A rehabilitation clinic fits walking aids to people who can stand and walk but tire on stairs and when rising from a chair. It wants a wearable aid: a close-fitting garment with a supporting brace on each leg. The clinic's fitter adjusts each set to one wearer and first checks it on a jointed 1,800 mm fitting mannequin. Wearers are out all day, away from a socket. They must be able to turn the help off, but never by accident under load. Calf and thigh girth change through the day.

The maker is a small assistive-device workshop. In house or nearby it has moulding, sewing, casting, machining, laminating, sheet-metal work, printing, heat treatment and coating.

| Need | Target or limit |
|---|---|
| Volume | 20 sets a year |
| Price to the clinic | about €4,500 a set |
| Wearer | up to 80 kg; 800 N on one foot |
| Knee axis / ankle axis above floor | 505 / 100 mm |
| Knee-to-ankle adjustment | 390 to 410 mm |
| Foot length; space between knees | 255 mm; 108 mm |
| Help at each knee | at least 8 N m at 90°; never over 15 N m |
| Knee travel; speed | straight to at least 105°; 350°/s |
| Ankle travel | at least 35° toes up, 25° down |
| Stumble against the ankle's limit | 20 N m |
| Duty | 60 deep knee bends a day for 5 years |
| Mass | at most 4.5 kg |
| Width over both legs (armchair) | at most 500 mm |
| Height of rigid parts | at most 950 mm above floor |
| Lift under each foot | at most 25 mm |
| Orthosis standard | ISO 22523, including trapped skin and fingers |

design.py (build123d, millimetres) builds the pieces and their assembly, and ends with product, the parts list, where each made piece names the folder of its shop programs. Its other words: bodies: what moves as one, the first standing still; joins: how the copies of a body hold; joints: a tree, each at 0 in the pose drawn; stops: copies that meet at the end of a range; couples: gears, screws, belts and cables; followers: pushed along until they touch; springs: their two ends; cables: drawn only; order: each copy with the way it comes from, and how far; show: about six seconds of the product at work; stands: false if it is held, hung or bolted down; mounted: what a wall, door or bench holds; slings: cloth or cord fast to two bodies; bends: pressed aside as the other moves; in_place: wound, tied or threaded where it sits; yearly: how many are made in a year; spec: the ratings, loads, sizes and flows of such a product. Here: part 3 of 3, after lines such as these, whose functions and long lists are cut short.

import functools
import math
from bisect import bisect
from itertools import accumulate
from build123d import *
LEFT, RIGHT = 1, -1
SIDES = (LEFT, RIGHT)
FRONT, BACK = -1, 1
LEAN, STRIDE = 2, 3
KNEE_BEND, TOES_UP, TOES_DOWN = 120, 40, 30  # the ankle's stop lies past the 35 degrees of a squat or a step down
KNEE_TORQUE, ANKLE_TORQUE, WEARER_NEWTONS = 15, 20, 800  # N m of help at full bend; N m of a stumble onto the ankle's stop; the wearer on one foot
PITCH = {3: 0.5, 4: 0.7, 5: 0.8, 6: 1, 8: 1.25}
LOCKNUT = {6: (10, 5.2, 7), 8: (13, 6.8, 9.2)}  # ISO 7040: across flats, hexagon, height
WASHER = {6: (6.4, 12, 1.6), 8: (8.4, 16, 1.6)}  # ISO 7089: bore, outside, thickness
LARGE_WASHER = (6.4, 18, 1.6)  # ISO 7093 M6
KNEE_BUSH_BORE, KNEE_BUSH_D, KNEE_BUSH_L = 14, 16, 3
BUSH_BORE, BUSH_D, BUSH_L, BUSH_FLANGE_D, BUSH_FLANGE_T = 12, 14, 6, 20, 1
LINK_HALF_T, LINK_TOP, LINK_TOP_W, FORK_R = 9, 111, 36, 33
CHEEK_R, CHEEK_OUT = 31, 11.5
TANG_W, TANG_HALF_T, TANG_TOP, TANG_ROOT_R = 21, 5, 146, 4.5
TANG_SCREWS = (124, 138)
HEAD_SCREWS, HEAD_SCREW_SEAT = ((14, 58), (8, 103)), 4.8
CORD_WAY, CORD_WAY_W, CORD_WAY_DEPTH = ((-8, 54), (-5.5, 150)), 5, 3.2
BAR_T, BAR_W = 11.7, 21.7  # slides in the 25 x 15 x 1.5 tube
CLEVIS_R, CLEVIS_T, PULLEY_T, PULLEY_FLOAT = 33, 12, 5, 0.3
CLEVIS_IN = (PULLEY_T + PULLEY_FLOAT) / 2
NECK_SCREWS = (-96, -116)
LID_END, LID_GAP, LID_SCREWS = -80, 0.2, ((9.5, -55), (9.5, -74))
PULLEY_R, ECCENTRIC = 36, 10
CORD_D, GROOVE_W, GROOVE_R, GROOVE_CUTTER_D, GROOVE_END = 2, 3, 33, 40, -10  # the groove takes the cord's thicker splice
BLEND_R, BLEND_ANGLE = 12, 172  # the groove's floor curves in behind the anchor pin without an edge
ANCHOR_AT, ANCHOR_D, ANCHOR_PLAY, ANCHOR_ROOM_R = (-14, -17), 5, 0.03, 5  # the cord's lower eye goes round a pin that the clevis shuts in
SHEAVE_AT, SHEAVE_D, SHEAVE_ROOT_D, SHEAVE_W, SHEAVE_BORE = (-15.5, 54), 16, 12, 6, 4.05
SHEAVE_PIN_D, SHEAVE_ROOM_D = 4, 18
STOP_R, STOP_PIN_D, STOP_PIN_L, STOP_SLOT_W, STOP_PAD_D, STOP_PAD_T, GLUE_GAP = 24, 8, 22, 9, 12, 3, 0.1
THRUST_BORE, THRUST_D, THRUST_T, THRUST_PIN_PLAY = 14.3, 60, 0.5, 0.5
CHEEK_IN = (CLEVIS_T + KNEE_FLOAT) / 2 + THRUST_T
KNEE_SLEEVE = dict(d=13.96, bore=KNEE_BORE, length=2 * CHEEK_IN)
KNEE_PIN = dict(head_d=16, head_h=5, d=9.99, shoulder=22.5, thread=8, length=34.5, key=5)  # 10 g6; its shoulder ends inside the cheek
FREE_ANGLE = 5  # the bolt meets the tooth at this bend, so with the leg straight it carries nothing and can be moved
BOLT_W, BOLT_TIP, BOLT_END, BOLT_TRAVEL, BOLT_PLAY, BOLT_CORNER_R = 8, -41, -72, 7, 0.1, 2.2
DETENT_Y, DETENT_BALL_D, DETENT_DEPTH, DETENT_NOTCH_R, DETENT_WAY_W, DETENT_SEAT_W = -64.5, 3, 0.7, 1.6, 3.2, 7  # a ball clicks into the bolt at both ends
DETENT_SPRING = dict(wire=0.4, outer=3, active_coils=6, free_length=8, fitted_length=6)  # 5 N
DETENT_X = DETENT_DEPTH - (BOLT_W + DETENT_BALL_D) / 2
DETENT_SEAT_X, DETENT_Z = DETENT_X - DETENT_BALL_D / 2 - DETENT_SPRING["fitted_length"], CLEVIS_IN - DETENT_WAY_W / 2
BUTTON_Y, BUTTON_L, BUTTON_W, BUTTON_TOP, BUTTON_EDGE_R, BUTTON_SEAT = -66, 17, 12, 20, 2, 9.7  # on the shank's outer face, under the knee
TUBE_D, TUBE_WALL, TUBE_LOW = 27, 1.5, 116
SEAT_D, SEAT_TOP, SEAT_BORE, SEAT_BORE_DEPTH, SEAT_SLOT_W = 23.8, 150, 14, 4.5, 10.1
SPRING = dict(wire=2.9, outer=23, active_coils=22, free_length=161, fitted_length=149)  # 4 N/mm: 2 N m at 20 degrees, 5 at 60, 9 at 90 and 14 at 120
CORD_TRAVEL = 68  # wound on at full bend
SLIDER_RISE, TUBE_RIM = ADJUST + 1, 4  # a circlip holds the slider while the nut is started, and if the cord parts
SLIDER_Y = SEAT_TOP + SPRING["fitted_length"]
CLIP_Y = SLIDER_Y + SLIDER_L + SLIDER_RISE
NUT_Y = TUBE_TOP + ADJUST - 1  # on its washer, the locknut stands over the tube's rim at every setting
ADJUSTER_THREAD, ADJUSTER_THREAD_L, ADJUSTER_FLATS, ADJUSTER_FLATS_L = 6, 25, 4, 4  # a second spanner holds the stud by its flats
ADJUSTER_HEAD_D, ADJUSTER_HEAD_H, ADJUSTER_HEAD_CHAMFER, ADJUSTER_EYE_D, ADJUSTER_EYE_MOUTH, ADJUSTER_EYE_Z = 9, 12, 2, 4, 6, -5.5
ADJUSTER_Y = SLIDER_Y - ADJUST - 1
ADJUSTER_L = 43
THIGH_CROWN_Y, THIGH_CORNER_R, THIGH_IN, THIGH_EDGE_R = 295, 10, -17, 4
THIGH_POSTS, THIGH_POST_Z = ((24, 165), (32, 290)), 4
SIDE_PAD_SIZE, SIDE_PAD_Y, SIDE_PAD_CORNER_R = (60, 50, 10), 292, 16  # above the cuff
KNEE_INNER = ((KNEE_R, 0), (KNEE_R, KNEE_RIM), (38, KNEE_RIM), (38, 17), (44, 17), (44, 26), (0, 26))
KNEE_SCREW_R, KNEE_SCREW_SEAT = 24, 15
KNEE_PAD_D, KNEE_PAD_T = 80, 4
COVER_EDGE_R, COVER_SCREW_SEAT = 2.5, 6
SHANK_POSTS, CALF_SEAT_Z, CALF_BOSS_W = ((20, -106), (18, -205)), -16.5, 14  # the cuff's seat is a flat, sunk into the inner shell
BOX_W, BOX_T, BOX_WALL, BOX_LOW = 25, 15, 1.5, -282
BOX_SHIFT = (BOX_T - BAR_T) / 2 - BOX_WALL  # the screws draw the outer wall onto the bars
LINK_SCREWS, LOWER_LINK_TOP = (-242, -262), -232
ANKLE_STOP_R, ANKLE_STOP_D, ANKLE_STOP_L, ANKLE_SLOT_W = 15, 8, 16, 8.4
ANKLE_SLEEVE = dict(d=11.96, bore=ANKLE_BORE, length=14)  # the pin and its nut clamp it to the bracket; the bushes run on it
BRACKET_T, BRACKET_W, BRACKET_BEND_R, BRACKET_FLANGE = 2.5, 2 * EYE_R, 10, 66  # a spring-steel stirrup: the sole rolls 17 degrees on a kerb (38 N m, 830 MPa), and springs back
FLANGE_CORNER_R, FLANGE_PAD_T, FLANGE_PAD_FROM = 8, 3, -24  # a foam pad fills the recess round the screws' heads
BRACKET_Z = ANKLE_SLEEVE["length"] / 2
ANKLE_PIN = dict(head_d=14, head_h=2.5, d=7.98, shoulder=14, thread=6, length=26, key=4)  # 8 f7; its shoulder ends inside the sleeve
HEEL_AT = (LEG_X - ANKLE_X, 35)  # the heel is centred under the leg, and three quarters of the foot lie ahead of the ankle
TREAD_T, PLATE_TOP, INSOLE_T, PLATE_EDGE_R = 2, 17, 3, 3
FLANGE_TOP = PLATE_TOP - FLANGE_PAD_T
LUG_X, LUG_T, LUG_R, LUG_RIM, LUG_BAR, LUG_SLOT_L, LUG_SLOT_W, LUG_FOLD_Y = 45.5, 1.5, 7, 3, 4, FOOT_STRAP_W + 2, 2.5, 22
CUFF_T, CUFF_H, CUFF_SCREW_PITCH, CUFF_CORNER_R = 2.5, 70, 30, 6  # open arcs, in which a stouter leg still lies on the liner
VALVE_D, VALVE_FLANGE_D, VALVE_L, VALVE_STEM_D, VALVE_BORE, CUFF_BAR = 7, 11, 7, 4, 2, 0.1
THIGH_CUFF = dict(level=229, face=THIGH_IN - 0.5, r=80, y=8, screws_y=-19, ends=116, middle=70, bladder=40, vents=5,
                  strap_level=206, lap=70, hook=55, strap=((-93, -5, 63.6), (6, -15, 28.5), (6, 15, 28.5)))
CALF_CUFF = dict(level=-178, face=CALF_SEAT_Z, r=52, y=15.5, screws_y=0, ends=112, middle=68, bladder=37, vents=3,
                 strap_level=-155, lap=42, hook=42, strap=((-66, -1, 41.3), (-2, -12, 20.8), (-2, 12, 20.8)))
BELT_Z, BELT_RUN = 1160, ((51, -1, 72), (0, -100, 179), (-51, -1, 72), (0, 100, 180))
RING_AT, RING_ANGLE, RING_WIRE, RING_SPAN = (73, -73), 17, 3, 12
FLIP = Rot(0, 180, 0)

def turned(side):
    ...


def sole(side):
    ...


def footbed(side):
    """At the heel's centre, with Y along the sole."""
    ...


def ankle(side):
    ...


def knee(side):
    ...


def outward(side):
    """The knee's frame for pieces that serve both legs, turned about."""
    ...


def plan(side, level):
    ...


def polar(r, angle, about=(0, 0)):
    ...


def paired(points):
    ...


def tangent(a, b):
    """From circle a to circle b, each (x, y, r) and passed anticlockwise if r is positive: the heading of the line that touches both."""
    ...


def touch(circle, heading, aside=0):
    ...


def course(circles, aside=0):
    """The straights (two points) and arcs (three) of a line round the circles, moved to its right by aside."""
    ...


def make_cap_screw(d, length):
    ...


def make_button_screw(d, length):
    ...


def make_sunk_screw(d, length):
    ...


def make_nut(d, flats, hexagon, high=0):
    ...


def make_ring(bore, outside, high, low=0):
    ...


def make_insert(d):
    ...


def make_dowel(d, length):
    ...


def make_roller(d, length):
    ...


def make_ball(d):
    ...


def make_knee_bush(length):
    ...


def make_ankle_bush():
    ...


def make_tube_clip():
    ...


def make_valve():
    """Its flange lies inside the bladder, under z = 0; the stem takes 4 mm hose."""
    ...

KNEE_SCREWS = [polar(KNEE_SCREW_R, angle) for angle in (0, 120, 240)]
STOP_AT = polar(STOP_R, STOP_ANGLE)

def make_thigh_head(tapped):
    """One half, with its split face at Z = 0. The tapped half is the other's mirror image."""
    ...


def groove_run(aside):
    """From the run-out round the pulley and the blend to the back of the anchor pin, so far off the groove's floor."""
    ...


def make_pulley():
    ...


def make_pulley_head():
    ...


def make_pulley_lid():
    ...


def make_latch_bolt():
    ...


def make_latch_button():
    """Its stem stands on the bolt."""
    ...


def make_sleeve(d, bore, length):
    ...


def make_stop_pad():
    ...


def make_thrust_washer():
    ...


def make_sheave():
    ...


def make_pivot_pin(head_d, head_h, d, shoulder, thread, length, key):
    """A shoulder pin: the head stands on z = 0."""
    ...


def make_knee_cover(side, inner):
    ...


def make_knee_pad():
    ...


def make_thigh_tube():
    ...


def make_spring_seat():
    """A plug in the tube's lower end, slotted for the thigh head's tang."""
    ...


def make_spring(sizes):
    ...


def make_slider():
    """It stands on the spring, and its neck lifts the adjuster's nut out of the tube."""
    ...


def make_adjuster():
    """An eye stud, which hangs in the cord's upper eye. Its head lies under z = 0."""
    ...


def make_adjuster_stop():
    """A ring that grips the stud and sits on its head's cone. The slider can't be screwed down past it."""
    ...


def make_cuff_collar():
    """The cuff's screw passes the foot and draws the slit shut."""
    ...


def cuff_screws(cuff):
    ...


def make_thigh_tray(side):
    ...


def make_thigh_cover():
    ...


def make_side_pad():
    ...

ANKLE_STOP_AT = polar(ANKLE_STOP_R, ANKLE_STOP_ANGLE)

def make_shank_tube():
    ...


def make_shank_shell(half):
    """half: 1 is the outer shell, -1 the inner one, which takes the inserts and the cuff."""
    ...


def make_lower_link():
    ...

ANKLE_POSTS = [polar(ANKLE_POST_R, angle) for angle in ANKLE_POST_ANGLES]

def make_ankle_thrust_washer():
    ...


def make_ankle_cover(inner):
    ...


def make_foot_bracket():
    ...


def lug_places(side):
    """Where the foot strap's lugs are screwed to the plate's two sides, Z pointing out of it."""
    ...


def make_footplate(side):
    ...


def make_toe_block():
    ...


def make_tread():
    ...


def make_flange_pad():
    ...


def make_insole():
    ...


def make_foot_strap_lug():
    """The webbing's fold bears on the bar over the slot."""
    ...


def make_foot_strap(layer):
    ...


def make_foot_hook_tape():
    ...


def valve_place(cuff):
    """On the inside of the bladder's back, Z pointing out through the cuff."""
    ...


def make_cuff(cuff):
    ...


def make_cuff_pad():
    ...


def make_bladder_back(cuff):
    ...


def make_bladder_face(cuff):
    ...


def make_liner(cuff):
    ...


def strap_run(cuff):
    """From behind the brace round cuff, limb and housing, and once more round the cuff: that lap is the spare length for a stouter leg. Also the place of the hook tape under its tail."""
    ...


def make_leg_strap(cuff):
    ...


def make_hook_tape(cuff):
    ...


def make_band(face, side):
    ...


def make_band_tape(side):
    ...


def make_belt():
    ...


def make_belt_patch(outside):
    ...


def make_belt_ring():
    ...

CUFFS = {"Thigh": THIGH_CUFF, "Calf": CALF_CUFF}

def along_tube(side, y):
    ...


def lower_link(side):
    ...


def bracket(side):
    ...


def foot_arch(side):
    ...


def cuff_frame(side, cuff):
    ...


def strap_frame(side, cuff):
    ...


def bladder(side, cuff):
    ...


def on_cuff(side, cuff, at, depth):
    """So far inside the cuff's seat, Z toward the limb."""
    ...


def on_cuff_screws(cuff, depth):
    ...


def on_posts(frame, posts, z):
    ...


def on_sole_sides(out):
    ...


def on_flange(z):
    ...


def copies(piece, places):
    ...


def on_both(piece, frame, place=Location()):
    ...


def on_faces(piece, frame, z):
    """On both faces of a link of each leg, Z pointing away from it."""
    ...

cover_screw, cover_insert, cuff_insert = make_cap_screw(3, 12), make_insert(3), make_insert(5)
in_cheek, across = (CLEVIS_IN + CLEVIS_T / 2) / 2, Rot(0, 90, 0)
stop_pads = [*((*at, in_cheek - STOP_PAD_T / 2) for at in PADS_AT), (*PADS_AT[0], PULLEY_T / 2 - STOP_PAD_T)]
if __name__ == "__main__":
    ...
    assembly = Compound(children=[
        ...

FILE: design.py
        make_band(FRONT, LEFT),  # Band front left-1
        make_band(FRONT, RIGHT),  # Band front right-1
        make_band(BACK, LEFT),  # Band back left-1
        make_band(BACK, RIGHT),  # Band back right-1
        make_band_tape(LEFT),  # Band tape left-1
        make_band_tape(RIGHT),  # Band tape right-1
        Pos(0, 0, BELT_Z) * make_belt(),  # Belt-1
        Pos(*RING_AT, BELT_Z) * Rot(0, 0, RING_ANGLE) * make_belt_ring(),  # Belt ring-1
        Pos(0, 0, BELT_Z) * make_belt_patch(False),  # Belt hook tape-1
        Pos(0, 0, BELT_Z) * make_belt_patch(True),  # Belt tab-1
        *on_both(make_thigh_head(False), knee),  # Thigh head plain
        *on_both(make_thigh_head(True), knee),  # Thigh head tapped
        *copies(make_cap_screw(4, 12), [knee(side) * Pos(*at, HEAD_SCREW_SEAT) for side in SIDES for at in HEAD_SCREWS]),  # Head screw
        *on_both(make_dowel(STOP_PIN_D, STOP_PIN_L), knee, Pos(*STOP_AT, -STOP_PIN_L / 2)),  # Knee stop pin
        *on_both(make_dowel(SHEAVE_PIN_D, 2 * LINK_HALF_T), knee, Pos(*SHEAVE_AT, -LINK_HALF_T)),  # Sheave pin
        *on_both(make_sheave(), knee, Pos(*SHEAVE_AT)),  # Sheave
        *on_both(make_pulley_head(), knee),  # Pulley head
        *on_both(make_pulley_lid(), knee),  # Pulley lid
        *copies(make_sunk_screw(4, 10), [knee(side) * Pos(*at, CLEVIS_T / 2) for side in SIDES for at in paired(LID_SCREWS)]),  # Lid screw
        *on_faces(make_knee_bush(KNEE_BUSH_L), knee, CLEVIS_IN + KNEE_BUSH_L / 2),  # Knee bush
        *on_both(make_pulley(), knee),  # Pulley
        *on_both(make_knee_bush(PULLEY_T), knee),  # Pulley bush
        *on_both(make_sleeve(**KNEE_SLEEVE), knee),  # Knee sleeve
        *on_both(make_latch_bolt(), knee),  # Latch bolt
        *on_both(make_latch_button(), outward, Pos(0, BUTTON_Y, 0)),  # Latch button
        *on_both(cover_screw, outward, Pos(0, BUTTON_Y, BUTTON_SEAT)),  # Button screw
        *on_both(make_ball(DETENT_BALL_D), knee, Pos(DETENT_X, DETENT_Y, DETENT_Z)),  # Detent ball
        *on_both(make_spring(DETENT_SPRING), knee, Pos(DETENT_SEAT_X, DETENT_Y, DETENT_Z) * across),  # Detent spring
        *copies(make_thrust_washer(), [knee(side) * Pos(0, 0, way * (CHEEK_IN - THRUST_T / 2)) for side in SIDES for way in (1, -1)]),  # Thrust washer
        *copies(make_stop_pad(), [knee(side) * Pos(*at) for side in SIDES for at in stop_pads]),  # Stop pad
        *on_both(make_roller(ANCHOR_D, PULLEY_T), knee, Pos(*ANCHOR_AT)),  # Anchor pin
        *on_both(make_pivot_pin(**KNEE_PIN), outward, Pos(0, 0, CHEEK_OUT)),  # Knee pin
        *on_both(make_ring(*WASHER[8]), outward, FLIP * Pos(0, 0, CHEEK_OUT)),  # Knee washer
        *on_both(make_nut(8, *LOCKNUT[8]), outward, FLIP * Pos(0, 0, CHEEK_OUT + WASHER[8][2])),  # Knee nut
        *copies(make_spring_seat(), [along_tube(side, TUBE_LOW) for side in SIDES]),  # Spring seat
        *copies(make_thigh_tube(), [along_tube(side, TUBE_LOW) for side in SIDES]),  # Thigh tube
        *copies(make_button_screw(4, 25), on_posts(knee, [(0, y) for y in TANG_SCREWS], TUBE_D / 2)),  # Tube screw
        *copies(make_cuff_collar(), [plan(side, y) for side in SIDES for _, y in cuff_screws(THIGH_CUFF)]),  # Cuff collar
        *copies(make_spring(SPRING), [along_tube(side, SEAT_TOP) for side in SIDES]),  # Spring
        *copies(make_tube_clip(), [along_tube(side, CLIP_Y) for side in SIDES]),  # Tube clip
        *copies(make_slider(), [along_tube(side, SLIDER_Y) for side in SIDES]),  # Slider
        *copies(make_ring(*WASHER[6]), [along_tube(side, NUT_Y) for side in SIDES]),  # Adjuster washer
        *copies(make_nut(6, *LOCKNUT[6]), [along_tube(side, NUT_Y + WASHER[6][2]) for side in SIDES]),  # Adjuster nut
        *copies(make_adjuster(), [along_tube(side, ADJUSTER_Y) for side in SIDES]),  # Adjuster
        *copies(make_adjuster_stop(), [along_tube(side, ADJUSTER_Y) for side in SIDES]),  # Adjuster stop
        knee(LEFT) * make_thigh_tray(LEFT),  # Thigh tray left-1
        knee(RIGHT) * make_thigh_tray(RIGHT),  # Thigh tray right-1
        *on_both(make_thigh_cover(), outward),  # Thigh cover
        *copies(cover_insert, on_posts(knee, paired(THIGH_POSTS), THIGH_POST_Z)),  # Thigh cover insert
        *copies(cover_screw, on_posts(knee, paired(THIGH_POSTS), THIGH_POST_Z + COVER_SCREW_SEAT)),  # Thigh cover screw
        *on_both(make_side_pad(), outward, Pos(0, SIDE_PAD_Y, THIGH_IN) * FLIP),  # Side pad
        knee(LEFT) * make_knee_cover(LEFT, False),  # Knee outer cover left-1
        knee(RIGHT) * make_knee_cover(RIGHT, False),  # Knee outer cover right-1
        knee(LEFT) * make_knee_cover(LEFT, True),  # Knee inner cover left-1
        knee(RIGHT) * make_knee_cover(RIGHT, True),  # Knee inner cover right-1
        *copies(make_cap_screw(3, 8), [knee(side) * Pos(*at) * turned(side * way) * Pos(0, 0, KNEE_SCREW_SEAT) for side in SIDES for way in (1, -1) for at in KNEE_SCREWS]),  # Knee cover screw
        *copies(make_knee_pad(), [knee(side) * Pos(0, 0, -side * (KNEE_INNER[-1][1] + KNEE_PAD_T / 2)) for side in SIDES]),  # Knee pad
        *on_both(make_shank_tube(), outward, Pos(0, 0, -BOX_SHIFT)),  # Shank tube
        *on_both(make_lower_link(), lower_link),  # Lower link
        *copies(make_button_screw(5, 12), on_posts(knee, [(0, y) for y in (*NECK_SCREWS, *LINK_SCREWS)], BAR_T / 2 + BOX_WALL)),  # Shank screw
        *on_both(make_shank_shell(1), outward),  # Shank outer shell
        *on_both(make_shank_shell(-1), outward),  # Shank inner shell
        *copies(cover_insert, on_posts(knee, paired(SHANK_POSTS), 0)),  # Shank shell insert
        *copies(cover_screw, on_posts(knee, paired(SHANK_POSTS), COVER_SCREW_SEAT)),  # Shank shell screw
        *on_faces(make_ankle_bush(), lower_link, BAR_T / 2),  # Ankle bush
        *copies(make_dowel(ANKLE_STOP_D, ANKLE_STOP_L), [lower_link(side) * Pos(*ANKLE_STOP_AT) * turned(side) * Pos(0, 0, -BRACKET_Z - BRACKET_T - 1) for side in SIDES]),  # Ankle stop pin
        *copies(make_ankle_thrust_washer(), [lower_link(side) * Pos(0, 0, -side * (BAR_T + BUSH_FLANGE_T) / 2) for side in SIDES]),  # Ankle thrust washer
        *copies(make_ankle_cover(False), on_posts(lower_link, [(0, 0)], 0)),  # Ankle outer cover
        *copies(make_ankle_cover(True), [lower_link(side) * turned(-side) for side in SIDES]),  # Ankle inner cover
        *copies(cover_insert, on_posts(lower_link, ANKLE_POSTS, 0)),  # Ankle cover insert
        *copies(cover_screw, on_posts(lower_link, ANKLE_POSTS, COVER_SCREW_SEAT)),  # Ankle cover screw
        *copies(make_pivot_pin(**ANKLE_PIN), [ankle(side) * turned(-side) * Pos(0, 0, BRACKET_Z + BRACKET_T) for side in SIDES]),  # Ankle pin
        *on_both(make_sleeve(**ANKLE_SLEEVE), ankle),  # Ankle sleeve
        *copies(make_ring(*LARGE_WASHER), on_posts(ankle, [(0, 0)], BRACKET_Z)),  # Ankle washer
        *copies(make_nut(6, *LOCKNUT[6]), on_posts(ankle, [(0, 0)], BRACKET_Z + LARGE_WASHER[2])),  # Ankle nut
        *on_both(make_foot_bracket(), bracket),  # Foot bracket
        sole(LEFT) * make_footplate(LEFT),  # Footplate left-1
        sole(RIGHT) * make_footplate(RIGHT),  # Footplate right-1
        *copies(cuff_insert, on_flange(FLANGE_TOP - BRACKET_T)),  # Bracket insert
        *copies(make_button_screw(5, 10), on_flange(FLANGE_TOP)),  # Bracket screw
        *copies(make_flange_pad(), [sole(side) * Pos(0, 0, FLANGE_TOP + FLANGE_PAD_T / 2) * turned(side) for side in SIDES]),  # Flange pad
        *copies(make_toe_block(), [sole(side) * footbed(side) for side in SIDES]),  # Toe block
        *copies(make_tread(), [sole(side) * footbed(side) * Pos(0, 0, TREAD_T / 2) for side in SIDES]),  # Tread
        *copies(make_insole(), [sole(side) * Pos(0, 0, PLATE_TOP + INSOLE_T / 2) * turned(side) for side in SIDES]),  # Insole
        *on_both(make_foot_strap(1), foot_arch),  # Foot strap
        *on_both(make_foot_strap(-1), foot_arch),  # Foot tongue
        *on_both(make_foot_hook_tape(), foot_arch),  # Foot hook tape
        *copies(make_foot_strap_lug(), [foot_arch(side) * Pos(way * (LUG_X + LUG_T / 2), 0, 0) * across for side in SIDES for way in (1, -1)]),  # Foot strap lug
        *copies(make_insert(4), on_sole_sides(0)),  # Foot strap insert
        *copies(make_button_screw(4, 8), on_sole_sides(LUG_T)),  # Foot strap screw
        *copies(make_cuff(THIGH_CUFF), [cuff_frame(side, THIGH_CUFF) for side in SIDES]),  # Thigh cuff
        *copies(make_button_screw(5, 25), on_cuff_screws(THIGH_CUFF, CUFF_T)),  # Thigh cuff screw
        *copies(make_bladder_back(THIGH_CUFF), [bladder(side, THIGH_CUFF) for side in SIDES]),  # Thigh bladder back
        *copies(make_bladder_face(THIGH_CUFF), [bladder(side, THIGH_CUFF) for side in SIDES]),  # Thigh bladder face
        *copies(make_valve(), [bladder(side, THIGH_CUFF) * valve_place(THIGH_CUFF) for side in SIDES]),  # Thigh valve
        *copies(make_liner(THIGH_CUFF), [bladder(side, THIGH_CUFF) for side in SIDES]),  # Thigh liner
        *copies(make_leg_strap(THIGH_CUFF), [strap_frame(side, THIGH_CUFF) for side in SIDES]),  # Thigh strap
        *copies(make_hook_tape(THIGH_CUFF), [strap_frame(side, THIGH_CUFF) * strap_run(THIGH_CUFF)[1] for side in SIDES]),  # Thigh hook tape
        *copies(make_cuff(CALF_CUFF), [cuff_frame(side, CALF_CUFF) for side in SIDES]),  # Calf cuff
        *copies(cuff_insert, on_cuff_screws(CALF_CUFF, 0)),  # Calf cuff insert
        *copies(make_button_screw(5, 10), on_cuff_screws(CALF_CUFF, CUFF_T)),  # Calf cuff screw
        *copies(make_bladder_back(CALF_CUFF), [bladder(side, CALF_CUFF) for side in SIDES]),  # Calf bladder back
        *copies(make_bladder_face(CALF_CUFF), [bladder(side, CALF_CUFF) for side in SIDES]),  # Calf bladder face
        *copies(make_valve(), [bladder(side, CALF_CUFF) * valve_place(CALF_CUFF) for side in SIDES]),  # Calf valve
        *copies(make_liner(CALF_CUFF), [bladder(side, CALF_CUFF) for side in SIDES]),  # Calf liner
        *copies(make_leg_strap(CALF_CUFF), [strap_frame(side, CALF_CUFF) for side in SIDES]),  # Calf strap
        *copies(make_hook_tape(CALF_CUFF), [strap_frame(side, CALF_CUFF) * strap_run(CALF_CUFF)[1] for side in SIDES]),  # Calf hook tape
        *copies(make_cuff_pad(), [on_cuff(side, cuff, (cuff["screws_y"], cuff["level"]), CUFF_T) for side in SIDES for cuff in CUFFS.values()]),  # Cuff pad
    ])


# ======== Product

def spot(frame, *at):
    return list((frame * Pos(*at)).position)


def way_of(frame, *along):
    return list((frame * Pos(*along)).position - frame.position)


def made(material, finish, *names, **more):
    return {name: {"folder": name.lower().replace(" ", "_").replace("-", "_"), "material": material, "finish": finish, **more} for name in names}


def bought(what, *names, **more):
    return {name: {"bought": what, **more} for name in names}


def handed(*names):
    return [f"{name} {word}" for name in names for word in ("left", "right")]


def threads(male, d, *spans):
    return [{"male": male, "d": d, "pitch": PITCH[d], "from": list(a), "to": list(b)} for a, b in spans]


BLUE, BLACK, GRAPHITE = "#032a85 fabric", "#0b0b0d fabric", "#1d1f1e paint"
DUMMY_GRAMS = {"Dummy trunk": 3600, **dict.fromkeys(handed("Dummy arm"), 450), **dict.fromkeys(handed("Dummy hand"), 120),
               **dict.fromkeys(handed("Dummy thigh"), 1200), **dict.fromkeys(handed("Dummy shank"), 500), **dict.fromkeys(handed("Dummy foot"), 250)}
PIECES = {
    **{name: {"bought": "jointed fitting mannequin 1800 mm, fibreglass", "finish": "#e4e3d3 paint", "grams": grams, "prop": True}
       for name, grams in DUMMY_GRAMS.items()},
    **made("fabric", BLUE, "Bodice front", "Waistband front", "Waistband back", "Gusset", *handed("Bodice back", "Leg front", "Seat panel", "Calf panel")),
    **made("fabric", BLACK, *handed("Band front", "Band back"), "Belt", "Thigh strap", "Calf strap", "Foot strap", "Foot tongue"),
    **made("fabric", "#3a3b3c fabric", "Belt tab"),
    **made("fabric", BLACK, "Thigh bladder back", "Thigh bladder face", "Calf bladder back", "Calf bladder face"),  # TPU-coated nylon
    **made("foam", "black foam", "Thigh liner", "Calf liner", "Side pad", "Knee pad", "Cuff pad", "Flange pad", "Insole"),
    **made("foam", "#1d1f1e foam", "Toe block"),  # firm EVA soling
    **made("rubber", "black rubber", "Tread", "Stop pad"),  # the stop pads are polyurethane
    **made("PA12", GRAPHITE, *handed("Thigh tray", "Knee outer cover", "Knee inner cover", "Footplate"), "Thigh cover", "Shank outer shell", "Shank inner shell", "Ankle outer cover", "Ankle inner cover", "Latch button"),
    **made("aluminium 6061-T6", "#1d1f1e anodised aluminium", "Thigh head plain", "Thigh head tapped", "Lower link", "Thigh cuff", "Calf cuff"),
    **made("aluminium 7075-T6", "#1d1f1e anodised aluminium", "Pulley head", "Pulley lid", "Pulley"),
    **made("aluminium 6061-T6", "aluminium", "Spring seat", "Thigh tube", "Shank tube", "Cuff collar"),
    **made("spring steel", GRAPHITE, "Foot bracket"),
    **made("stainless steel 304", "blackened steel", "Foot strap lug"),
    **made("acetal (POM)", "white plastic", "Thrust washer", "Ankle thrust washer", "Slider", "Adjuster stop"),
    **made("aluminium 7075-T6", "#1d1f1e anodised aluminium", "Adjuster", threads=threads(True, ADJUSTER_THREAD, ((0, 0, ADJUSTER_L), (0, 0, ADJUSTER_L - ADJUSTER_THREAD_L)))),
    **made("phosphor bronze", "bronze", "Sheave"),
    **made("stainless steel 303", "stainless steel", "Knee pin", "Knee sleeve", "Latch bolt", "Ankle pin", "Ankle sleeve"),
    **made("spring steel", "blackened steel", "Spring", "Detent spring"),
    **bought("nylon coil zip no. 3, 290 mm", "Zip", finish=BLUE, material="fabric", grams=5),
    **bought("rectangular webbing ring 38 mm", "Belt ring", finish="chrome", material="stainless steel 304", grams=6),
    **bought("hook-and-loop tape 30 x 25", "Belt hook tape", finish=BLACK, material="fabric", grams=1),
    **bought("hook-and-loop tape 38 x 55", "Thigh hook tape", finish=BLACK, material="fabric", grams=2),
    **bought("hook-and-loop tape 38 x 42", "Calf hook tape", finish=BLACK, material="fabric", grams=1),
    **bought("hook-and-loop tape 30 x 90", "Foot hook tape", finish=BLACK, material="fabric", grams=2),
    **bought("loop tape 32 wide", *handed("Band tape"), finish="#1c1e1c fabric", material="fabric", grams=1),
    **bought("flanged TPU check valve with push release, 4 mm stem", "Thigh valve", "Calf valve", finish="black plastic", material="TPU", grams=1),
    **bought("stainless cylindrical roller DIN 5402 5 x 5", "Anchor pin", finish="stainless steel", material="stainless steel 420", grams=0.8),
    **bought("internal circlip DIN 472 24 x 1.2", "Tube clip", finish="blackened steel", material="spring steel", grams=1.6, flexible=True),
    **bought("flanged polymer bush 12 x 14 x 6", "Ankle bush", finish="dark grey plastic", material="PA6", grams=0.6),
    **bought("large washer ISO 7093 6.4 x 18 x 1.6", "Ankle washer", finish="stainless steel", material="stainless steel 304", grams=2.8),
    **bought("polymer bush 14 x 16 x 3", "Knee bush", finish="dark grey plastic", material="PA6", grams=0.2),
    **bought("polymer bush 14 x 16 x 5", "Pulley bush", finish="dark grey plastic", material="PA6", grams=0.3),
    **bought("BALL 3", "Detent ball"), **bought("ISO10642 M4x10", "Lid screw"),
    **bought("ISO2338 8x22", "Knee stop pin"), **bought("ISO2338 4x18", "Sheave pin"), **bought("ISO2338 8x16", "Ankle stop pin"),
    **bought("ISO4762 M4x12", "Head screw", finish="blackened steel"),
    **bought("ISO4762 M3x8", "Knee cover screw", finish="blackened steel"),
    **bought("ISO4762 M3x12", "Thigh cover screw", "Shank shell screw", "Ankle cover screw", "Button screw", finish="blackened steel"),
    **bought("ISO7380 M5x12", "Shank screw", finish="blackened steel"),
    **bought("ISO7380 M5x25", "Thigh cuff screw", finish="blackened steel"), **bought("ISO7380 M5x10", "Calf cuff screw", "Bracket screw", finish="blackened steel"),
    **bought("ISO7380 M4x25", "Tube screw"), **bought("ISO7380 M4x8", "Foot strap screw", finish="blackened steel"),
    **bought("ISO7040 M8", "Knee nut"), **bought("ISO7040 M6", "Ankle nut", "Adjuster nut"),
    **bought("ISO7089 M8", "Knee washer"), **bought("ISO7089 M6", "Adjuster washer"),
    **bought("INSERT M3x6", "Thigh cover insert", "Shank shell insert", "Ankle cover insert"),
    **bought("INSERT M4x6", "Foot strap insert"), **bought("INSERT M5x8", "Bracket insert", "Calf cuff insert"),
}
PER_BRACE = {**dict.fromkeys(("Head screw", "Knee bush", "Thrust washer", "Tube screw", "Ankle bush", "Ankle cover insert", "Ankle cover screw",
                              "Foot strap lug", "Foot strap insert", "Foot strap screw", "Cuff collar", "Cuff pad", "Thigh cuff screw", "Calf cuff insert", "Calf cuff screw"), 2),
             **dict.fromkeys(("Lid screw", "Thigh cover insert", "Thigh cover screw", "Shank screw", "Shank shell insert", "Shank shell screw", "Bracket insert", "Bracket screw"), 4),
             "Stop pad": 3, "Knee cover screw": 6}


def cord(side, slider, pulley):
    """From its eye in the adjuster, down through spring and link, round the sheave, and along the pulley's groove to its eye round the anchor pin."""
    frame, hub, lift = knee(side), (ECCENTRIC, 0), CORD_D / 2 + 0.05
    eye_y, leg_x = ADJUSTER_Y + ADJUSTER_EYE_Z, ADJUSTER_HEAD_D / 2 + CORD_D
    throat, low = (0, ADJUSTER_Y - 3 * ADJUSTER_HEAD_H), ADJUSTER_Y - ADJUSTER_HEAD_H
    upper_eye = [(throat, 100), ((-leg_x, low), 90), ((0, eye_y), 0), ((leg_x, low), -90), (throat, -95)]
    _, bend, span = course([(*throat, 0), (*SHEAVE_AT, -SHEAVE_ROOT_D / 2 - lift), (*hub, GROOVE_R + lift)])
    heading = tangent((*span[0], 0), (*span[1], 0))
    start, anchor = groove_run(lift)[1][0], (*ANCHOR_AT, -ANCHOR_D / 2 - lift)
    blend = (*polar(GROOVE_R - BLEND_R, BLEND_ANGLE, hub), BLEND_R + lift)
    last = tangent(blend, anchor)
    lower_eye = [(touch(blend, last), last), *((touch(anchor, last - turn), last - turn) for turn in (0, 105, 210)), (start, BLEND_ANGLE - 80)]
    points = [*((slider, *one) for one in upper_eye), ("wearer", (CORD_WAY[1][0], TANG_TOP), -92), ("wearer", bend[0], -92), ("wearer", bend[2], heading),
              (pulley, span[1], heading), (pulley, start, BLEND_ANGLE + 90), *((pulley, *one) for one in lower_eye)]
    return {"d": CORD_D, "finish": "white plastic", "through": [[on, spot(frame, *at), way_of(frame, *polar(1, angle))] for on, at, angle in points]}

def brace(side):
    """One brace's share of the product."""
    word = "left" if side == LEFT else "right"

    def each(*pieces):
        names = []
        for piece in pieces:
            count = PER_BRACE.get(piece, 1)
            names += [f"{piece} {word}-1"] if f"{piece} {word}" in PIECES else [f"{piece}-{(side == RIGHT) * count + k + 1}" for k in range(count)]
        return names

    def join(how, piece, *others):
        return [[copy, each(piece)[0], how] for copy in each(*others)]

    def put(names, way=None, travel=30):
        return {"put": names, "from": way, "travel": travel} if way else {"put": names}

    def group(name, *steps):
        return {"group": f"{word} {name}", "steps": list(steps)}

    def built(name, way, travel):
        return put([f"@{word} {name}"], way, travel)

    def with_inserts(piece, *inserts):
        return group(piece.lower(), put(each(piece)), *(put(each(name), way, 12) for name, way in inserts))

    def cuff_group(limb, pad):
        cuff = CUFFS[limb]
        ahead, off_valve = way_of(bladder(side, cuff), 0, -1, 0), way_of(bladder(side, cuff) * valve_place(cuff), 0, 0, -1)
        return [group(f"{limb} bladder", put(each(f"{limb} bladder back")), put(each(f"{limb} valve"), off_valve, 16), put(each(f"{limb} bladder face"), ahead), put(each(f"{limb} liner"), ahead)),
                group(f"{limb} cuff", put(each(f"{limb} cuff")), built(f"{limb} bladder", off_valve, 60)), built(f"{limb} cuff", inward, 40), put(each(f"{limb} cuff screw"), inward), put([pad], inward, 10)]

    frame = knee(side)
    to_left, to_right, out, inward = (way_of(frame, 0, 0, z) for z in (1, -1, side, -side))
    up, down, above, below = way_of(frame, 0, 1, 0), way_of(frame, 0, -1, 0), [0, 0, 1], [0, 0, -1]
    off_lugs = [way_of(place, 0, 0, 1) for place in lug_places(side)]
    shank, foot, pulley, latch, ball, slider, sheave = (f"{word} {name}" for name in ("shank", "foot", "pulley", "latch", "detent", "slider", "sheave"))
    knee_joint, ankle_joint = f"{word} knee", f"{word} ankle"
    bladders = [(f"{limb} bladder back", f"{limb} bladder face", f"{limb} valve", f"{limb} liner", f"{limb} cuff", f"{limb} strap", f"{limb} hook tape") for limb in CUFFS]
    knee_bushes, washers, bushes, pads = (each(name) for name in ("Knee bush", "Thrust washer", "Ankle bush", "Stop pad"))
    knee_screws, strap_inserts, lugs, strap_screws = (each(name) for name in ("Knee cover screw", "Foot strap insert", "Foot strap lug", "Foot strap screw"))
    cuff_pads, outer_cheek = each("Cuff pad"), "Pulley lid" if side == LEFT else "Pulley head"
    straight, toes_up = 0, -TOES_UP + side * STRIDE
    toes_down = toes_up + TOES_UP + TOES_DOWN
    return {
        "bodies": {
            shank: each("Dummy shank", "Calf panel", "Pulley head", "Pulley lid", "Lid screw", "Knee bush", "Detent spring", "Shank tube", "Lower link", "Shank screw", "Shank outer shell", "Shank inner shell",
                        "Shank shell insert", "Shank shell screw", "Ankle bush", "Ankle stop pin", "Ankle thrust washer", "Ankle outer cover", "Ankle inner cover", "Ankle cover insert", "Ankle cover screw",
                        "Calf cuff insert", "Calf cuff screw", *bladders[1]) + cuff_pads[1:] + pads[:2],
            foot: each("Dummy foot", "Ankle pin", "Ankle sleeve", "Ankle washer", "Ankle nut", "Foot bracket", "Footplate", "Bracket insert", "Bracket screw", "Flange pad", "Toe block", "Tread", "Insole",
                       "Foot strap", "Foot tongue", "Foot hook tape", "Foot strap lug", "Foot strap insert", "Foot strap screw"),
            pulley: each("Pulley", "Pulley bush", "Anchor pin") + pads[2:],
            latch: each("Latch bolt", "Latch button", "Button screw"),
            ball: each("Detent ball"),
            slider: each("Slider", "Adjuster", "Adjuster stop", "Adjuster washer", "Adjuster nut", "Spring"),
            sheave: each("Sheave")},
        # Each hook tape is sewn under its strap's tail, and only hooks onto the loop face beneath
        # Foot strap and tongue are each sewn back on themselves round their lug's bar
        # The insole's heel is held by peelable tape, and lifts off the bracket's screws
        # Every screw in metal is set with medium threadlocker, and the sheave's pin is greased
        "joins": [
            *join("press", "Thigh head tapped", "Knee stop pin", "Sheave pin"), *join("press", "Pulley", "Pulley bush"),
            *([bush, cheek, "press"] for bush, cheek in zip(knee_bushes, each("Pulley lid", "Pulley head"))),
            *([pad, seat, "glue"] for pad, seat in zip(pads, each("Pulley lid", "Pulley lid", "Pulley"))),
            *join("clamp", "Thigh tube", "Cuff collar"), *join("press", "Adjuster", "Adjuster stop"), *join("press", "Thigh tray", "Thigh cover insert"), *join("glue", "Thigh tray", "Side pad"), *join("glue", "Knee inner cover", "Knee pad"),
            *join("press", "Shank inner shell", "Shank shell insert", "Calf cuff insert"), *join("press", "Lower link", "Ankle bush", "Ankle stop pin"),
            *join("press", "Ankle inner cover", "Ankle cover insert"), *join("press", "Footplate", "Bracket insert", "Foot strap insert"),
            *join("glue", "Footplate", "Tread", "Insole"), *join("glue", "Toe block", "Tread", "Insole"), *join("sew", "Foot strap", "Foot hook tape"),
            *([pad, plate, "glue"] for pad, plate in zip(cuff_pads, each("Thigh cuff", "Calf cuff"))),
            *(pair for back, face, valve, liner, cuff, strap, tape in bladders
              for pair in (*join("weld", back, face, valve), *join("glue", face, liner), *join("glue", cuff, back, strap), *join("sew", strap, tape)))],
        "joints": [
            {"name": knee_joint, "type": "hinge", "on": "wearer", "moves": shank, "at": spot(frame, 0, 0), "axis": to_left, "range": [straight, KNEE_BEND], "lifted": True,
             "holds_by": "hand"},  # the wearer's leg holds it
            {"name": ankle_joint, "type": "hinge", "on": shank, "moves": foot, "at": spot(ankle(side), 0, 0), "axis": to_left, "range": [toes_up, toes_down], "lifted": True,
             "holds_by": "hand"},  # it swings freely, and the wearer's foot holds it
            {"name": slider, "type": "slide", "on": "wearer", "moves": slider, "at": spot(frame, 0, SLIDER_Y), "axis": down, "range": [-SLIDER_RISE, CORD_TRAVEL]},
            {"name": pulley, "type": "hinge", "on": "wearer", "moves": pulley, "at": spot(frame, 0, 0), "axis": to_left, "range": [0, KNEE_BEND - FREE_ANGLE]},
            {"name": latch, "type": "slide", "on": shank, "moves": latch, "at": spot(frame, 0, BUTTON_Y), "axis": down, "range": [0, BOLT_TRAVEL], "holds_by": each("Detent ball", "Latch bolt")},
            {"name": ball, "type": "slide", "on": shank, "moves": ball, "at": spot(frame, DETENT_X, DETENT_Y, DETENT_Z), "axis": way_of(frame, -1, 0, 0), "range": [0, DETENT_DEPTH]},
            {"name": sheave, "type": "hinge", "on": "wearer", "moves": sheave, "at": spot(frame, *SHEAVE_AT), "axis": to_left}],
        "stops": [{"joint": knee_joint, "at": at, "between": [pad, *each("Knee stop pin")]} for at, pad in zip((straight, KNEE_BEND), pads)]
        + [{"joint": ankle_joint, "at": at, "between": each("Foot bracket", "Ankle stop pin")} for at in (toes_up, toes_down)]
        + [{"joint": latch, "at": at, "between": each("Latch button", outer_cheek)} for at in (0, BOLT_TRAVEL)]
        + [{"joint": pulley, "at": 0, "between": [pads[2], *each("Knee stop pin")]}, {"joint": slider, "at": -SLIDER_RISE, "between": each("Slider", "Tube clip")}],
        "couples": [{"follows": slider, "drive": pulley, "ratio": CORD_TRAVEL / (KNEE_BEND - FREE_ANGLE), "cable": True}],  # the mean of 0.43 to 0.76 mm a degree
        "followers": [{"joint": pulley, "between": each("Pulley", "Latch bolt"), "toward": -1}, {"joint": ball, "between": each("Detent ball", "Latch bolt"), "toward": -1}],
        "springs": [{"copy": each("Spring")[0], "from": [slider, spot(frame, 0, SLIDER_Y)], "to": ["wearer", spot(frame, 0, SEAT_TOP)]},
                    {"copy": each("Detent spring")[0], "from": [shank, spot(frame, DETENT_SEAT_X, DETENT_Y, DETENT_Z)], "to": [ball, spot(frame, DETENT_X - DETENT_BALL_D / 2, DETENT_Y, DETENT_Z)]}],
        "slings": [[panel, "wearer", shank] for panel in each("Leg front", "Seat panel")],  # both are sewn to the calf panel
        "bends": [each("Calf panel", "Dummy thigh")],  # the knit folds behind the knee
        "cables": [cord(side, slider, pulley)],
        # The cord comes spliced onto the adjuster, and prestretched. Its lower eye is pinned into the pulley, it is laid into the thigh head, and tube, spring and slider go on over the adjuster
        "order": [
            group("wheel", put(each("Pulley")), put(each("Pulley bush", "Anchor pin") + pads[2:], to_left, 10)),
            group("lid", put(each("Pulley lid")), put([knee_bushes[0], *pads[:2]], to_left, 10)),
            group("clevis", put(each("Pulley head")), put(knee_bushes[1:], to_right, 10), put(each("Knee sleeve"), to_left, 20), built("wheel", to_left, 15),
                  *(put(each(name), to_left, 12) for name in ("Latch bolt", "Detent ball", "Detent spring")), built("lid", to_left, 15), put(each("Lid screw"), to_left, 15)),
            group("spring tube", put(each("Thigh tube")), put(each("Spring seat"), down, 45), *(put([collar], up, 120) for collar in each("Cuff collar"))),
            group("lower link", put(each("Lower link")), put(bushes[:1], to_left, 10), put(bushes[1:], to_right, 10), put(each("Ankle stop pin"), inward, 20),
                  put(each("Ankle thrust washer"), inward, 15), put(each("Ankle sleeve"), inward, 20)),
            group("sole", put(each("Footplate")), put(each("Bracket insert"), above, 15), *(put([insert], way, 10) for insert, way in zip(strap_inserts, off_lugs)),
                  put(each("Tread"), below, 10), put(each("Toe block"), above, 20), put(each("Foot bracket"), above, 20), put(each("Bracket screw"), above, 15),
                  put(each("Flange pad"), above, 10), put(each("Insole"), [-side, 0, 0], 110),
                  *(put([name], way, 15) for names in (lugs, strap_screws) for name, way in zip(names, off_lugs))),
            with_inserts("Thigh tray", ("Thigh cover insert", out), ("Side pad", inward)),
            with_inserts("Shank inner shell", ("Shank shell insert", out), ("Calf cuff insert", inward)),
            with_inserts("Ankle inner cover", ("Ankle cover insert", out)),
            group("brace", put(each("Thigh head tapped")), put(each("Knee stop pin", "Sheave pin"), to_left), put(washers[1:] + each("Sheave"), to_left), built("clevis", to_left, 30),
                  put(washers[:1], to_left), put(each("Thigh head plain"), to_left), put(each("Head screw"), to_left), put(each("Knee pin"), out, 40), put(each("Knee washer"), inward), put(each("Knee nut"), inward),
                  built("spring tube", up, 40), put(each("Tube screw"), out), put(each("Spring"), up, 175), put(each("Adjuster"), up, 40), put(each("Adjuster stop"), up, 50), put(each("Slider"), up, 45),
                  put(each("Tube clip"), up, 35), put(each("Adjuster washer"), up, 25), put(each("Adjuster nut"), up, 25),
                  put(each("Shank tube"), down, 50), built("lower link", down, 60), put(each("Shank screw"), out, 15),
                  built("sole", inward, 40), put(each("Ankle pin"), inward, 35), put(each("Ankle washer"), out, 15), put(each("Ankle nut"), out, 15),
                  built("ankle inner cover", inward, 25), put(each("Ankle outer cover"), out, 25), put(each("Ankle cover screw"), out),
                  put(each("Knee outer cover"), out), put(knee_screws[:3], out), put(each("Knee inner cover"), inward), put(knee_screws[3:], inward), put(each("Knee pad"), inward, 10),
                  built("shank inner shell", inward, 25), put(each("Shank outer shell"), out, 25), put(each("Shank shell screw"), out), put(each("Latch button"), out, 20), put(each("Button screw"), out, 25),
                  built("thigh tray", inward, 40), put(each("Thigh cover"), out), put(each("Thigh cover screw"), out, 45),
                  *cuff_group("Thigh", cuff_pads[0]), *cuff_group("Calf", cuff_pads[1])),
            built("brace", [0, 1, 0], 300),
            *({"put": each(name), "in_place": "threaded"} for name in ("Foot tongue", "Foot strap")), put(each("Foot hook tape"), way_of(foot_arch(side), 0, 0, 1), 35),
            *(step for limb in ("Calf", "Thigh") for step in ({"put": each(f"{limb} strap"), "in_place": "wound"}, put(each(f"{limb} hook tape"), up, 40)))],
    }


BRACES = [brace(side) for side in SIDES]
SUIT_SEAMS = [("Bodice front", "Waistband front"), ("Waistband front", "Waistband back"), ("Waistband front", "Gusset"), ("Belt", "Belt hook tape"), ("Belt", "Belt tab"),
              handed("Seat panel"), handed("Leg front"), ("Leg front left", "Seat panel right"),  # centre back and crotch
              *((a.format(word), b.format(word)) for word in ("left", "right") for a, b in (
                  ("Bodice front", "Bodice back {}"), ("Bodice back {}", "Zip"), ("Bodice back {}", "Waistband back"), ("Leg front {}", "Gusset"), ("Leg front {}", "Waistband front"),
                  ("Leg front {}", "Seat panel {}"), ("Leg front {}", "Calf panel {}"), ("Seat panel {}", "Calf panel {}"), ("Seat panel {}", "Waistband back"),
                  ("Band front {}", "Leg front {}"), ("Band tape {}", "Band front {}"), ("Band back {}", "Band front {}"), ("Band back {}", "Belt")))]
DRESSING = [("Waistband front", FRONT), ("Bodice front", FRONT), ("Gusset", FRONT), *((name, FRONT) for name in handed("Leg front")), ("Waistband back", BACK),
            *((name, BACK) for name in (*handed("Bodice back", "Seat panel", "Calf panel"), "Zip", *handed("Band back"))), *((name, FRONT) for name in handed("Band front", "Band tape"))]


def gathered(key):
    return [item for one in BRACES for item in one[key]]


def stride(word, lift):
    """One leg's step: push off, lift the foot, swing through, set down."""
    poses = ((20, -15, 0.3), (45, 0, 0.4), (lift, 25, 0.8), (50, -15, 0.8), (20, -15, 0.3), (0, 0, 0.3))
    return [{"move": {f"{word} knee": bend, f"{word} ankle": toes}, "seconds": seconds} for bend, toes, seconds in poses]


product = {
    "name": "Walking-aid exoskeleton garment with two spring-assisted leg braces",
    "yearly": 20,
    "pieces": PIECES,
    "bodies": {"wearer": ["Dummy trunk-1"], **BRACES[0]["bodies"], **BRACES[1]["bodies"]},
    # The belt's hook tape is sewn to its tail and only hooks onto the belt beneath
    "joins": [*([f"{a}-1", f"{b}-1", "sew"] for a, b in SUIT_SEAMS), *gathered("joins")],
    "joints": gathered("joints"),
    "stops": gathered("stops"),
    "couples": gathered("couples"),
    "followers": gathered("followers"),
    "springs": gathered("springs"),
    "slings": gathered("slings"),
    "bends": gathered("bends"),
    # There is no supply: the wearer loads the springs. The only cables are the two knee cords: 12-strand HMPE of 4 kN, with a locked eye splice buried 80 mm at each end
    "cables": gathered("cables"),
    "order": [{"put": [f"{name}-1" for name in DUMMY_GRAMS]}, *({"put": [f"{name}-1"], "from": [0, face, 0], "travel": 200} for name, face in DRESSING),
              {"put": ["Belt ring-1"], "from": [0, -1, 0], "travel": 40}, {"put": ["Belt-1"], "in_place": "threaded"}, {"put": ["Belt hook tape-1"], "from": [0, 0, 1], "travel": 35},
              {"put": ["Belt tab-1"], "from": [1, -1, 0], "travel": 10}, *gathered("order")],
    "show": [*stride("left", 110), {"move": {"right latch": BOLT_TRAVEL}, "seconds": 0.4}, *stride("right", 100), {"move": {"right latch": 0}, "seconds": 0.4}],
    "stands": False,
    "mounted": ["Dummy trunk-1"],
    "spec": {"grams": 3700,  # an estimate for garment and braces, without the mannequin
             # A loose hand bulb fills each bladder through its valve
             "flows": [{"of": "air", "bar": CUFF_BAR, "bore": VALVE_BORE, "in": spot(valve, 0, 0, VALVE_L + 4), "out": spot(valve, 0, 0, -1.8)}
                       for valve in (bladder(side, cuff) * valve_place(cuff) for side in SIDES for cuff in CUFFS.values())],
             # The floor bears the load on an insole, straight through plate and tread; the brace does not
             "loads": [*({"joint": f"{word} {joint}", "newton_metres": torque} for joint, torque in (("knee", KNEE_TORQUE), ("ankle", ANKLE_TORQUE)) for word in ("left", "right")),
                       *({"on": f"Insole-{k}", "newtons": WEARER_NEWTONS} for k in (1, 2)),
                       # With the sole's outer edge on a kerb, the wearer's weight rolls it against the bracket
                       *({"on": f"{plate}-1", "newtons": WEARER_NEWTONS, "way": [0, 0, -1], "at": spot(sole(side), side * HEEL_AT[0], 0, FLANGE_TOP - BRACKET_T)} for side, plate in zip(SIDES, handed("Footplate")))]},
}
